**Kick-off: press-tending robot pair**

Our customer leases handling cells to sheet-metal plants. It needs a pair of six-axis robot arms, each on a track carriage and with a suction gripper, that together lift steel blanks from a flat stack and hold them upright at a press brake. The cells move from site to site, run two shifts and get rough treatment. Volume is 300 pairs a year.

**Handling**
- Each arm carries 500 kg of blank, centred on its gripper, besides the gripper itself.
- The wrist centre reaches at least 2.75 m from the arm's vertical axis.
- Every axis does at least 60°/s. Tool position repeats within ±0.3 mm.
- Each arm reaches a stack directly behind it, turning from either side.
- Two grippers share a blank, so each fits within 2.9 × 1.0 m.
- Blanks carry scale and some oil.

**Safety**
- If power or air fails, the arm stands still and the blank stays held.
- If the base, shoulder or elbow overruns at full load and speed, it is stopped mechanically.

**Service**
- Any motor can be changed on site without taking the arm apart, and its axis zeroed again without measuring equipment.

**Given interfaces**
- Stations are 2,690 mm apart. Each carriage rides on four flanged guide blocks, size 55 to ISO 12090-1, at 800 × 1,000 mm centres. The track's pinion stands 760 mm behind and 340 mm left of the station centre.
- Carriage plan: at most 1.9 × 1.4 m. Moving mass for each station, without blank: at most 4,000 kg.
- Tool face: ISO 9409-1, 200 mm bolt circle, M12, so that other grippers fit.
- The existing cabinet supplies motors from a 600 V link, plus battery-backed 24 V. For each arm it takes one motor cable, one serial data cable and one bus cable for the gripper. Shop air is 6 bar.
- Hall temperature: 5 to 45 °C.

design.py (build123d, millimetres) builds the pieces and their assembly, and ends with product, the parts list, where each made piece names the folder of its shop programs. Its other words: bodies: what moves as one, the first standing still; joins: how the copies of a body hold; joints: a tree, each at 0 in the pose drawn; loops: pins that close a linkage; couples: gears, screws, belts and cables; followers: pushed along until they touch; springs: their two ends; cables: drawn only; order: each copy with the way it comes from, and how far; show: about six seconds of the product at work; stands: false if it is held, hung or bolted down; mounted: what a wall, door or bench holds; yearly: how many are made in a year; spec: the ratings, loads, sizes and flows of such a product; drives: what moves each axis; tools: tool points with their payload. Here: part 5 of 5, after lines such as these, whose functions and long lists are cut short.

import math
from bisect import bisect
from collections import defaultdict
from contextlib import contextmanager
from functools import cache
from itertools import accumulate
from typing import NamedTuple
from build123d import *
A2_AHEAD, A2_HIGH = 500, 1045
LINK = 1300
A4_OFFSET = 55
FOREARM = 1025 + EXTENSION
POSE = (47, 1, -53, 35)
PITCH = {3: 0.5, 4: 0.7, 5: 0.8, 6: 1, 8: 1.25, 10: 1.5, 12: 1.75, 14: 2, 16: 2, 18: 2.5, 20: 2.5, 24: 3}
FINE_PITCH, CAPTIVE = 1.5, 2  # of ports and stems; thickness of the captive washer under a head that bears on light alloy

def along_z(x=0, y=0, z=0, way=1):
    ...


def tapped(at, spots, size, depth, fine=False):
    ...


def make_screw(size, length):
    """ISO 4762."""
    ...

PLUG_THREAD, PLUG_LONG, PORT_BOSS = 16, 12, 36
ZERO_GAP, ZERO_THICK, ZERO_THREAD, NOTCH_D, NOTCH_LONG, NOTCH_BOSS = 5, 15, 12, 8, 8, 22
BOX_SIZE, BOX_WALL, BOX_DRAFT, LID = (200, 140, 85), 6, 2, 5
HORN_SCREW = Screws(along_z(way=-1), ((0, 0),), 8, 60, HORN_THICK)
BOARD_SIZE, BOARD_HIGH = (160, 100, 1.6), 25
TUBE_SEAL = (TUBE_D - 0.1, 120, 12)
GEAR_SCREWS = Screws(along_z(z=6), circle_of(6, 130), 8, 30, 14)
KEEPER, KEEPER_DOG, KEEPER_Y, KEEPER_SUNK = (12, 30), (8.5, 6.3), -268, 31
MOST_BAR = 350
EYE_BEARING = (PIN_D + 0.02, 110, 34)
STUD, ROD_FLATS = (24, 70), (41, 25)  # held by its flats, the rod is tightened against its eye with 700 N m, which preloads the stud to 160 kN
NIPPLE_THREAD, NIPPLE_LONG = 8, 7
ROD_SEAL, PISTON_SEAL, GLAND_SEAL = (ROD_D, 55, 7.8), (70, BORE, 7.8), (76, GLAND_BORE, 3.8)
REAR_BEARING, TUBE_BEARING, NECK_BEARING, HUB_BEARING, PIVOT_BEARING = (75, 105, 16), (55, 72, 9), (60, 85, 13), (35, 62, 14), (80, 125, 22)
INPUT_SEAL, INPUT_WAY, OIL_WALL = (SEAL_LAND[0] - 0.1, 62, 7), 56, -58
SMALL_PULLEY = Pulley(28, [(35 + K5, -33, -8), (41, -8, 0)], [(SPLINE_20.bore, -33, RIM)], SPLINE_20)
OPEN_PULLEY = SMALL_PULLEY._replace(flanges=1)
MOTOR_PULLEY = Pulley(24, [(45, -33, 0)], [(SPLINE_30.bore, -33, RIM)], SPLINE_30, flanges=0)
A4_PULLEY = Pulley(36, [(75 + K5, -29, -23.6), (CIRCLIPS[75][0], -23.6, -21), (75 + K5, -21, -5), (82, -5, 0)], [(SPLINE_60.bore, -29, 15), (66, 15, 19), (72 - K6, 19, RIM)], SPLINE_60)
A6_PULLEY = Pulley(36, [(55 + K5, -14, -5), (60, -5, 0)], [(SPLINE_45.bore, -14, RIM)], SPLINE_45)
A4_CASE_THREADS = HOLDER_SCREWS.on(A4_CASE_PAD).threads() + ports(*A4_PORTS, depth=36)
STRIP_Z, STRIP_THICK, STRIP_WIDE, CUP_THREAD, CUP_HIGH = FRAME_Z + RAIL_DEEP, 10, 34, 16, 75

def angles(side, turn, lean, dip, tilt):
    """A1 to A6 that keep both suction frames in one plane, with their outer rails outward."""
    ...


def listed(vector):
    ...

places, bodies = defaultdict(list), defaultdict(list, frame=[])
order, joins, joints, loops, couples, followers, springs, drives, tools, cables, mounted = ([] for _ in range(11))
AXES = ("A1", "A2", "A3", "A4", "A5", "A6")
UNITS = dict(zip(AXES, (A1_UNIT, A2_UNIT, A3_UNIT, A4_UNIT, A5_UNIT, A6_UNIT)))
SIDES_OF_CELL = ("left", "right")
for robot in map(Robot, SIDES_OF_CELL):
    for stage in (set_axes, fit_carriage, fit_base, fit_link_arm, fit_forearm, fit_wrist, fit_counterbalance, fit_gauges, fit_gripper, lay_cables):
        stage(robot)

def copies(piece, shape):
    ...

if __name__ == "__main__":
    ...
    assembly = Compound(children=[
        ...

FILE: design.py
        *copies("Screw M12x55", make_screw(12, 55)),  # Screw M12x55
        *copies("Screw M12x60", make_screw(12, 60)),  # Screw M12x60
        *copies("Screw M12x130", make_screw(12, 130)),  # Screw M12x130
        *copies("Screw M12x180", make_screw(12, 180)),  # Screw M12x180
        *copies("Screw M16x55", make_screw(16, 55)),  # Screw M16x55
        *copies("Screw M16x60", make_screw(16, 60)),  # Screw M16x60
        *copies("Screw M16x70", make_screw(16, 70)),  # Screw M16x70
        *copies("Screw M16x80", make_screw(16, 80)),  # Screw M16x80
        *copies("Screw M16x90", make_screw(16, 90)),  # Screw M16x90
        *copies("Screw M20x80", make_screw(20, 80)),  # Screw M20x80
    ])

ORANGE, BLACK, WHITE = "#f2701f paint", "#18181a paint", "#ececea paint"
IRON, LIGHT_ALLOY, STEEL, GEAR_STEEL, SHAFT_STEEL = "ductile iron", "aluminium A356", "mild steel S235", "case-hardening steel 16MnCr5", "alloy steel 42CrMo4"
PLATE_ALLOY, RAIL_ALLOY = "aluminium 6061-T6", "aluminium 6063-T6"
WRIST_SERVO = "brushless servo motor 140 mm, 600 V, 25 N m at standstill, 6 kW at 3000 rpm, with brake, resolver and thermistor"


def made(material, finish, *names):
    return {name: {"folder": name.lower().replace(" ", "_"), "material": material, "finish": finish} for name in names}


def bought(name, material, finish, grams, **more):
    return {"bought": name, "material": material, "finish": finish, "grams": grams, **more}


def female(holes):
    return [{"male": False, "d": hole.tap, "pitch": hole.pitch, "from": listed(hole.at), "to": listed(hole.at + hole.along * hole.tap_depth)} for hole in holes]


def male(d, z0, z1, fine=False):
    return [{"male": True, "d": d, "pitch": FINE_PITCH if fine else PITCH[d], "from": [0, 0, z0], "to": [0, 0, z1]}]


def motor_parts(size, name, *grams):
    parts = (("housing", "aluminium", BLACK), ("stator", "steel", "copper"), *((part, "steel", "steel") for part in ("rotor", "brake", "resolver", "bearing")), ("O-ring", "rubber FKM", "black rubber"))
    return {f"{size} motor {part}": bought(name, material, finish, mass) for (part, material, finish), mass in zip(parts, grams)}


def reducer_parts(axis, finish, case, carrier, shaft, bearing):
    unit = UNITS[axis]
    name, screws = f"cycloidal reducer {unit.flange} mm, {unit.ratio}:1, with main bearings and seals", unit.carrier_screws
    return {f"{axis} reducer case": bought(name, "steel", finish, case, threads=female(A4_CASE_THREADS) if axis == "A4" else []),
            f"{axis} reducer carrier": bought(name, "steel", finish, carrier, threads=female(screws.threads()) if screws.at.z_dir.Z > 0 else []),
            f"{axis} reducer input": bought(name, "steel", "steel", shaft, threads=female(GEAR_SCREWS.threads()) if axis == "A1" else []),
            f"{axis} main bearing": bought(name, "steel", "steel", bearing),
            f"{axis} reducer seal": bought(name, "rubber FKM", "black rubber", round(unit.carrier * unit.ball / 90)),
            f"{axis} reducer O-ring": bought(name, "rubber FKM", "black rubber", round(unit.pilot / 55)),
            **({"A4 input seal": bought(name, "rubber FKM", "black rubber", 28)} if axis == "A4" else {})}


def bearing_rings(kind, number, size, grams, sort="ball"):
    """With more than the normal clearance, for rings that are pressed."""
    return {f"{kind} {ring}": bought("sealed {} bearing {} C4 {:.0f} x {} x {}".format(sort, number, *size), "steel", "steel", grams / 2) for ring in ("inner", "outer")}


def timing_pulley(pulley, grams):
    return bought(f"timing pulley HTD {pulley.teeth}-8M-20, hobbed, {pulley.flanges} flanges, hub splined {2 * pulley.spline.tip:.0f} mm", "steel", "blackened steel", grams)


def seal(name, size, grams, material="rubber NBR"):
    return bought("{} {:.0f} x {:.0f} x {:.0f}".format(name, *size), material, "black rubber", grams)


def wrist_reach(lean, dip):
    return (Pos(A2_AHEAD, 0, 0) * Rot(0, lean, 0) * Pos(0, 0, LINK) * Rot(0, dip, 0) * Pos(FOREARM, 0, A4_OFFSET)).position.X


def in_tandem(part):
    """The axes on the way from the press brake (0) to the stack (1); the frames keep their distance, for they share one blank."""
    lean, dip, tilt = (now + part * (to - now) for now, to in zip(POSE[1:], OVER_THE_STACK))
    turn = math.degrees(math.acos(math.cos(math.radians(POSE[0])) * wrist_reach(*POSE[1:3]) / wrist_reach(lean, dip)))
    return {f"{side} {axis}": round(to - now, 1) for side in SIDES_OF_CELL for axis, to, now in zip(AXES, angles(side, turn, lean, dip, tilt), angles(side, *POSE))}


OVER_THE_STACK, STEPS = (77, -75, -90), 10


product = {
    "name": "Pair of six-axis robot arms, 500 kg class, with suction frames",
    "yearly": 300,
    "pieces": {
        **made(IRON, ORANGE, "Base", "Column", "Link arm", "Link head"),
        # Arm housing, extension, fork, swing head and adapter are solution-treated and aged to T6 (yield 190 MPa) before they are machined.
        **made(LIGHT_ALLOY, ORANGE, "Arm housing", "Extension", "Fork", "Swing head"),
        **made(LIGHT_ALLOY, BLACK, "Base box", "Adapter"),
        **made("cast iron", "#2c2c2f paint", "Counterweight"),
        **made(STEEL, WHITE, "Carriage top", "Carriage side", "Carriage web", "Carriage tray", "Carriage end", "Carriage sole", "Tray side", "Tray cleat"),
        **made("steel DC01", BLACK, "Left drum half", "Right drum half"),
        **made(STEEL, ORANGE, "Pin cap"),
        **made(STEEL, "zinc steel", "Bearing retainer", "Pivot retainer"),
        **made("wear steel 450 HB", ORANGE, "Trailing stop"),
        **made("structural steel S355", ORANGE, "Stop block", "Elbow stop", "Gauge holder", "Motor slide"),
        "Rear pin cap": made(STEEL, BLACK, "Pin cap")["Pin cap"],
        **made("structural steel S355", BLACK, "Barrel", "Barrel eye", "Manifold", "Rod eye", "Gland", "Hose bar"),
        **made("structural steel S355", "steel", "Cable tube", "Cartridge", "Centring sleeve", "Throat cap", "Pivot spacer", "Eye spacer"),
        **made(GEAR_STEEL, "steel", "Centre gear", "A1 pinion"),
        **made(SHAFT_STEEL, "steel", "Input shaft", "Main coupling", "Wrist coupling", "Cross shaft", "Tool flange", "Pivot pin", "Rear pin", "Stop sleeve", "Piston", "Eye sleeve"),
        **made(SHAFT_STEEL, "steel", "A4 shaft", "A4 shaft end", "A5 shaft", "A5 shaft end", "A6 tube", "A6 tube end"),
        **made("hardened shaft steel", "chrome", "Piston rod"),
        **made("acetal (POM)", "white plastic", "Steady"),
        **made(PLATE_ALLOY, ORANGE, "A5 cover", "A6 cover"),
        **made(PLATE_ALLOY, BLACK, "Motor lid", "Data lid"),
        **made(PLATE_ALLOY, "aluminium", "Centre plate", "Gusset", "Outer strip", "Inner strip", "Middle strip", "End strip"),
        **made(RAIL_ALLOY, "aluminium", "Long rail", "Cross rail", "Middle rail", "Centre rail"),
        **made("FR4", "green plastic", "Resolver board"),
        **motor_parts("Main", "brushless servo motor 190 mm, 600 V, 65 N m at standstill, 11 kW from 3000 to 3600 rpm, with brake, resolver and thermistor", 8500, 17000, 12500, 4500, 300, 200, 3),
        **motor_parts("Wrist", WRIST_SERVO, 4800, 4600, 4300, 2200, 300, 290, 2),
        "A5 motor rotor": bought(WRIST_SERVO, "steel", "steel", 4000),
        # Reducers, mitre gears and the hubs of the pulleys are no stock items: a gear maker builds them to these sizes
        **reducer_parts("A1", BLACK, 70000, 130000, 9000, 6000),
        **reducer_parts("A2", ORANGE, 55000, 115000, 400, 4000),
        **reducer_parts("A3", ORANGE, 20000, 85000, 400, 1400),
        **reducer_parts("A4", ORANGE, 23000, 23000, 1700, 750),
        **reducer_parts("A5", ORANGE, 7000, 10000, 400, 900),
        **reducer_parts("A6", BLACK, 7000, 13000, 600, 350),
        **bearing_rings("Rear bearing", 61915, REAR_BEARING, 360),
        **bearing_rings("Tube bearing", 61811, TUBE_BEARING, 84),
        **bearing_rings("Neck bearing", 61912, NECK_BEARING, 200),
        **bearing_rings("Hub bearing", 6007, HUB_BEARING, 160),
        **bearing_rings("Pivot bearing", 6016, PIVOT_BEARING, 890),
        **bearing_rings("Eye bearing", "BS2-2212 W33", EYE_BEARING, 1300, "spherical roller"),
        "Motor pulley": timing_pulley(MOTOR_PULLEY, 680),
        "Small pulley": timing_pulley(SMALL_PULLEY, 960),
        "Open pulley": timing_pulley(OPEN_PULLEY, 930),
        "A4 pulley": timing_pulley(A4_PULLEY, 1100),
        "A6 pulley": timing_pulley(A6_PULLEY, 1190),
        "Tension roller": bought("toothed tension roller HTD 28-8M, 24 wide, on sealed bearings and an eccentric hub", "steel", "steel", 640),
        "Nose bearing": bought("needle bearing HK 2016 2RS", "steel", "steel", 20),  # its lips keep the lubricant of the neck out of the A6 tube
        "Mitre gear": bought("mitre gear m3 z24, hardened and lapped, with splined bore", "steel", "steel", 420),
        "Tube gear": bought("mitre gear m3 z24, hardened and lapped, with long splined hub", "steel", "steel", 1400),
        # The hardest pull is in the A6 cheek belt, 760 N rated and 1900 N at the peak (the A4 motor's has 820 N and 1470 N); a plain chloroprene belt won't do.
        "Motor belt": bought("high-power timing belt HTD 544-8M-20, carbon cord", "rubber CR", "black rubber", 45),
        "A5 cheek belt": bought("high-power timing belt HTD 720-8M-20, carbon cord", "rubber CR", "black rubber", 60),
        "A6 cheek belt": bought("high-power timing belt HTD 760-8M-20, carbon cord", "rubber CR", "black rubber", 63),
        "Tube seal": seal("radial shaft seal", TUBE_SEAL, 60, "rubber FKM"),
        "Input seal": seal("radial shaft seal", INPUT_SEAL, 11, "rubber FKM"),
        "Rod seal": seal("400 bar rod seal", ROD_SEAL, 8, "TPU"),
        "Piston seal": seal("400 bar piston seal", PISTON_SEAL, 11, "TPU"),
        "Gland seal": seal("static seal", GLAND_SEAL, 4),
        "Piston guide ring": bought("guide band 9.7 x 1.5, cut for an 80 mm bore", "PTFE", "#7a5a3a plastic", 8, flexible=True),
        "Rod guide ring": bought("guide band 9.7 x 1.5, cut for a 45 mm rod", "PTFE", "#7a5a3a plastic", 5, flexible=True),
        "Cartridge O-ring": bought("O-ring 76 x 2", "rubber FKM", "black rubber", 1.5),
        "Tube O-ring": bought("O-ring 96 x 2", "rubber FKM", "black rubber", 2),
        "Spigot O-ring": bought("O-ring 235 x 2", "rubber FKM", "black rubber", 4),
        "Piston O-ring": bought("O-ring 44 x 2, 90 Shore", "rubber NBR", "black rubber", 0.6),
        "Grommet": bought("rubber grommet for a 28 mm hole, 6 mm panel", "rubber CR", "black rubber", 4),
        "Bellows": bought("rod bellows 60 x 400", "rubber CR", "black rubber", 50),
        "Buffer": bought("stop buffer 160 x 90 x 45", "TPU", "black rubber", 900),
        "A1 buffer": bought("steel crush buffer 50 x 30 x 100, 170 kN over 60 mm, with a threaded sole", "steel", BLACK, 460, threads=female(HORN_SCREW.threads())),
        "A3 buffer": bought("stop buffer 50 x 54 x 40", "TPU", "black rubber", 170),
        "A5 buffer": bought("stop buffer 40 x 70 x 15", "TPU", "#c9c9c4 plastic", 70),
        "Stop pin": bought("hardened dowel pin ISO 8734 25 x 70", "steel", "steel", 265),
        "Zero gauge": bought("zeroing cartridge M12x1.5 with sprung pin and dust cap", "steel", "zinc steel", 35, threads=male(ZERO_THREAD, 0, -ZERO_THICK, True)),
        "Zero notch": bought("hardened rest pin 8 x 8 with a V-notch", "steel", "steel", 6),
        "Grease nipple": bought("grease nipple DIN 71412 A M8", "steel", "zinc steel", 5, threads=male(NIPPLE_THREAD, 0, -NIPPLE_LONG)),
        "Breather": bought("sintered breather filter M8", "brass", "nickel", 60, threads=male(NIPPLE_THREAD, 0, -NIPPLE_LONG)),
        "Bursting disc": bought("reverse-buckling bursting disc plug 400 bar, M16x1.5 with sealing ring and discharge pipe", "stainless steel", "stainless steel", 110, threads=male(PLUG_THREAD, 0, -PLUG_LONG, True)),
        **{f"Union {part}": bought("rotary union for a 200 mm tool flange, six vacuum passages", "aluminium", BLACK, grams) for part, grams in (("rotor", 5500), ("ring", 4000))},
        "Hose clamp": bought("twin hose clamp DIN 3015-3, group 5, 35 mm", "PP", "black plastic", 120),
        "Accumulator": bought("hydraulic bladder accumulator 3 l, 400 bar, nitrogen, M24x1.5 with sealing ring", "steel", BLACK, 9500, threads=male(24, 0, -18, True)),
        "Gauge": bought("pressure gauge 63 mm, 600 bar, on a filling valve M16x1.5", "stainless steel", "stainless steel", 250, threads=male(PLUG_THREAD, 0, -PLUG_LONG, True)),
        "Pressure switch": bought("pressure switch M16x1.5, 400 bar class, contact opening below 180 bar, with sealing ring and 5 mm lead", "stainless steel", "stainless steel", 150, threads=male(PLUG_THREAD, 0, -PLUG_LONG, True)),
        "Oil plug": bought("magnetic screw plug DIN 908 M16x1.5 with sealing ring", "steel", "zinc steel", 24, threads=male(PLUG_THREAD, 0, -PLUG_LONG, True)),
        "Rod stud": bought("stud DIN 976 M24 x 70, 10.9", "steel", "steel", 210, threads=male(STUD[0], 0, STUD[1])),
        "Keeper screw": bought("set screw with dog point ISO 4028 M12 x 30, 45H, with thread lock", "steel", "blackened steel", 18, threads=male(KEEPER[0], 0, KEEPER_DOG[1] - KEEPER[1])),
        "Washer screw M12x45": bought("socket screw M12 x 45 with captive washer, 10.9", "steel", "blackened steel", 55, threads=male(12, 0, CAPTIVE - 45)),
        "Washer screw M12x90": bought("socket screw M12 x 90 with captive washer, 10.9", "steel", "blackened steel", 95, threads=male(12, 0, CAPTIVE - 90)),
        "Spring pin": bought("slotted spring pin ISO 8752 3 x 28", "spring steel", "blackened steel", 1),
        "Air coupling": bought("bulkhead air coupling DN 7, M16x1.5, for 10 mm tube", "brass", "nickel", 70, threads=male(PLUG_THREAD, 0, -22, True)),
        "Drain nipple": bought("hose nipple M16x1.5 with sealing ring", "brass", "nickel", 70, threads=male(PLUG_THREAD, 0, -22, True)),
        "Drain valve": bought("bulkhead oil drain valve M16x1.5 with cap, for 10 mm hose", "brass", "nickel", 100, threads=male(PLUG_THREAD, 0, -22, True)),
        "Distributor": bought("hose distributor with push-in ports, three lines out and three through", "aluminium", "aluminium", 300),
        "Cup nut": {"bought": "ISO4035 M16x1.5"},
        "Standoff": bought("hexagon standoff M3 x 25, male and female", "brass", "brass", 5.5, threads=male(3, 0, -BOX_WALL) + female(tapped(along_z(z=BOARD_HIGH), [(0, 0)], 3, 9))),
        "Circlip 20": bought("circlip DIN 471 20 x 1.2", "spring steel", "blackened steel", 1.5, flexible=True),
        "Circlip 30": bought("circlip DIN 471 30 x 1.5", "spring steel", "blackened steel", 3.5, flexible=True),
        "Circlip 75": bought("circlip DIN 471 75 x 2.5", "spring steel", "blackened steel", 25, flexible=True),
        "Motor plug": bought("rectangular connector size 24, 6 x 4 power and 12 brake contacts, 690 V 70 A", "aluminium", "#9a9ca0 paint", 1400),
        "Earth lug": bought("tubular cable lug 16 mm2 for M8", "copper", "nickel", 9),
        "Data plug": bought("circular connector M23, 17 contacts", "zinc", "nickel", 180),
        "Tool plug": bought("circular connector M23, 12 contacts, keyed apart from the data plug", "zinc", "nickel", 180),
        # A dead valve sucks, and a non-return valve keeps its group's vacuum if the air fails; switched on, it shuts its ejector and vents the cups.
        "Valve block": bought("valve terminal with DeviceNet node (8 outputs, 8 inputs), six normally open 24 V vacuum valves with ejectors, non-return valves and vacuum switches, and junction box", "aluminium", "#26262a paint", 3500),
        "Lamp": bought("signal lamp 24 V 3 W on a stalk", "PC", "#e8501a plastic", 300, threads=male(12, 0, -14)),
        "Suction cup": bought("suction cup 115 mm on a sprung stem M16x1.5", "rubber NBR", "#2a3fa8 plastic", 330, threads=male(CUP_THREAD, 0, -22, True)),
        "Track drive": bought("angle gear motor of the floor track, 5 kW", "cast iron", BLACK, 130000),
        "Foot bolt": {"bought": "ISO4017 M24x80", "finish": "blackened steel"},
        "Foot washer": {"bought": "ISO7089 M24"},
        "Foot pin": {"bought": "ISO2338 20x60"},
        "Foot diamond pin": bought("hardened diamond locating pin 20 x 60, shank 20 p6 x 20, head 19.95", "steel", "steel", 100),
        "Hub pin": {"bought": "ISO2338 20x60"},
        "Hub diamond pin": bought("hardened diamond locating pin 20 x 60, shank 20 m6, head 19.95", "steel", "steel", 112),
        "Tool pin": bought("hardened diamond locating pin 12 x 30, shank 12 m6, head 11.95", "steel", "steel", 20),
        # Screws are 10.9 or 12.9, and are locked with an anaerobic adhesive that also seals those of the A1 motor, whose holes go through.
        **{name: {"bought": name.replace("Screw", "ISO4762")} for name in places if name.startswith("Screw")},
    },
    "bodies": dict(bodies),
    # Shaft seals, dowels and spring pins have their nominal sizes; the tolerances of their makers give the press
    "joins": joins,
    # The ranges are the controller's. The buffers of A1, A2, A3 and A5 lie just outside them and bear the drives' peak torque; they and the trailing stop are renewed after a hit at speed.
    "joints": joints,
    "loops": loops,
    "couples": couples,
    "followers": followers,
    "springs": springs,
    # The A6 motor turns with A5 as well as with A4; rated torques are those at standstill, less the losses of the gearing
    "drives": drives,
    "tools": tools,
    # Rails, all from the cabinet, which is left out: 400 V three-phase feeds a 600 V link and six drivers; 24 V 16 A feeds brakes, lamp, valves and board.
    # A1, A2, A3 motor: fused driver of 48 A, 110 A for 2 s (A2: 96 A); 4 x 10 mm2 cores, 24 V 1.6 A brake on its own output; motor plug, then a 19 mm lead (A3 through the first hose).
    # A4, A5, A6 motor: fused driver of 17 A (A6: 12 A), 32 A for 2 s; 4 x 2.5 mm2 cores, 24 V 1 A brake on its own output; motor plug, first hose, valve block, then a 14 mm lead each.
    # Six resolvers with the thermistors of their motors: an 8 mm lead each (A3 to A6 through the second hose) to the resolver board.
    # The board makes its 15, 5 and 3.3 V from the 24 V of the data plug (0.6 A), which the cabinet's battery keeps up until the brakes hold and the turn counts are saved.
    # Lamp (3 W), six valves (1 W each), their six vacuum switches and the counterbalance's pressure switch: 7 outputs and 7 inputs of the valve block's bus node. The robot has no fan.
    # The node takes 8 of the tool plug's 12 contacts (24 V and 0 V for its logic, the same for its outputs, CAN high and low, screen, earth); that lead and the 6 bar air run in the second hose.
    # Earth: a 16 mm2 lead from the motor plug to a screw of its own on bare metal of the base, another from the base to the carriage, and a core in each motor lead.
    # The two-channel stop buttons on pendant and fence take the torque off all drivers and let all brakes fall in.
    "cables": cables,
    "order": order,
    "show": [{"move": in_tandem(math.sin(math.pi * (k + 1) / STEPS / 2) ** 2), "seconds": 0.35, "steady": True} for k in range(2 * STEPS)],
    "stands": False,
    "mounted": mounted,
    "spec": {"grams": len(SIDES_OF_CELL) * (2350 + 830) * 1000, "volts": 600, "mates": [[tool["on"], "PCD 200"] for tool in tools],
             "loads": [{"in": f"Barrel-{k + 1}", "bar": MOST_BAR} for k in range(len(SIDES_OF_CELL))]},
}
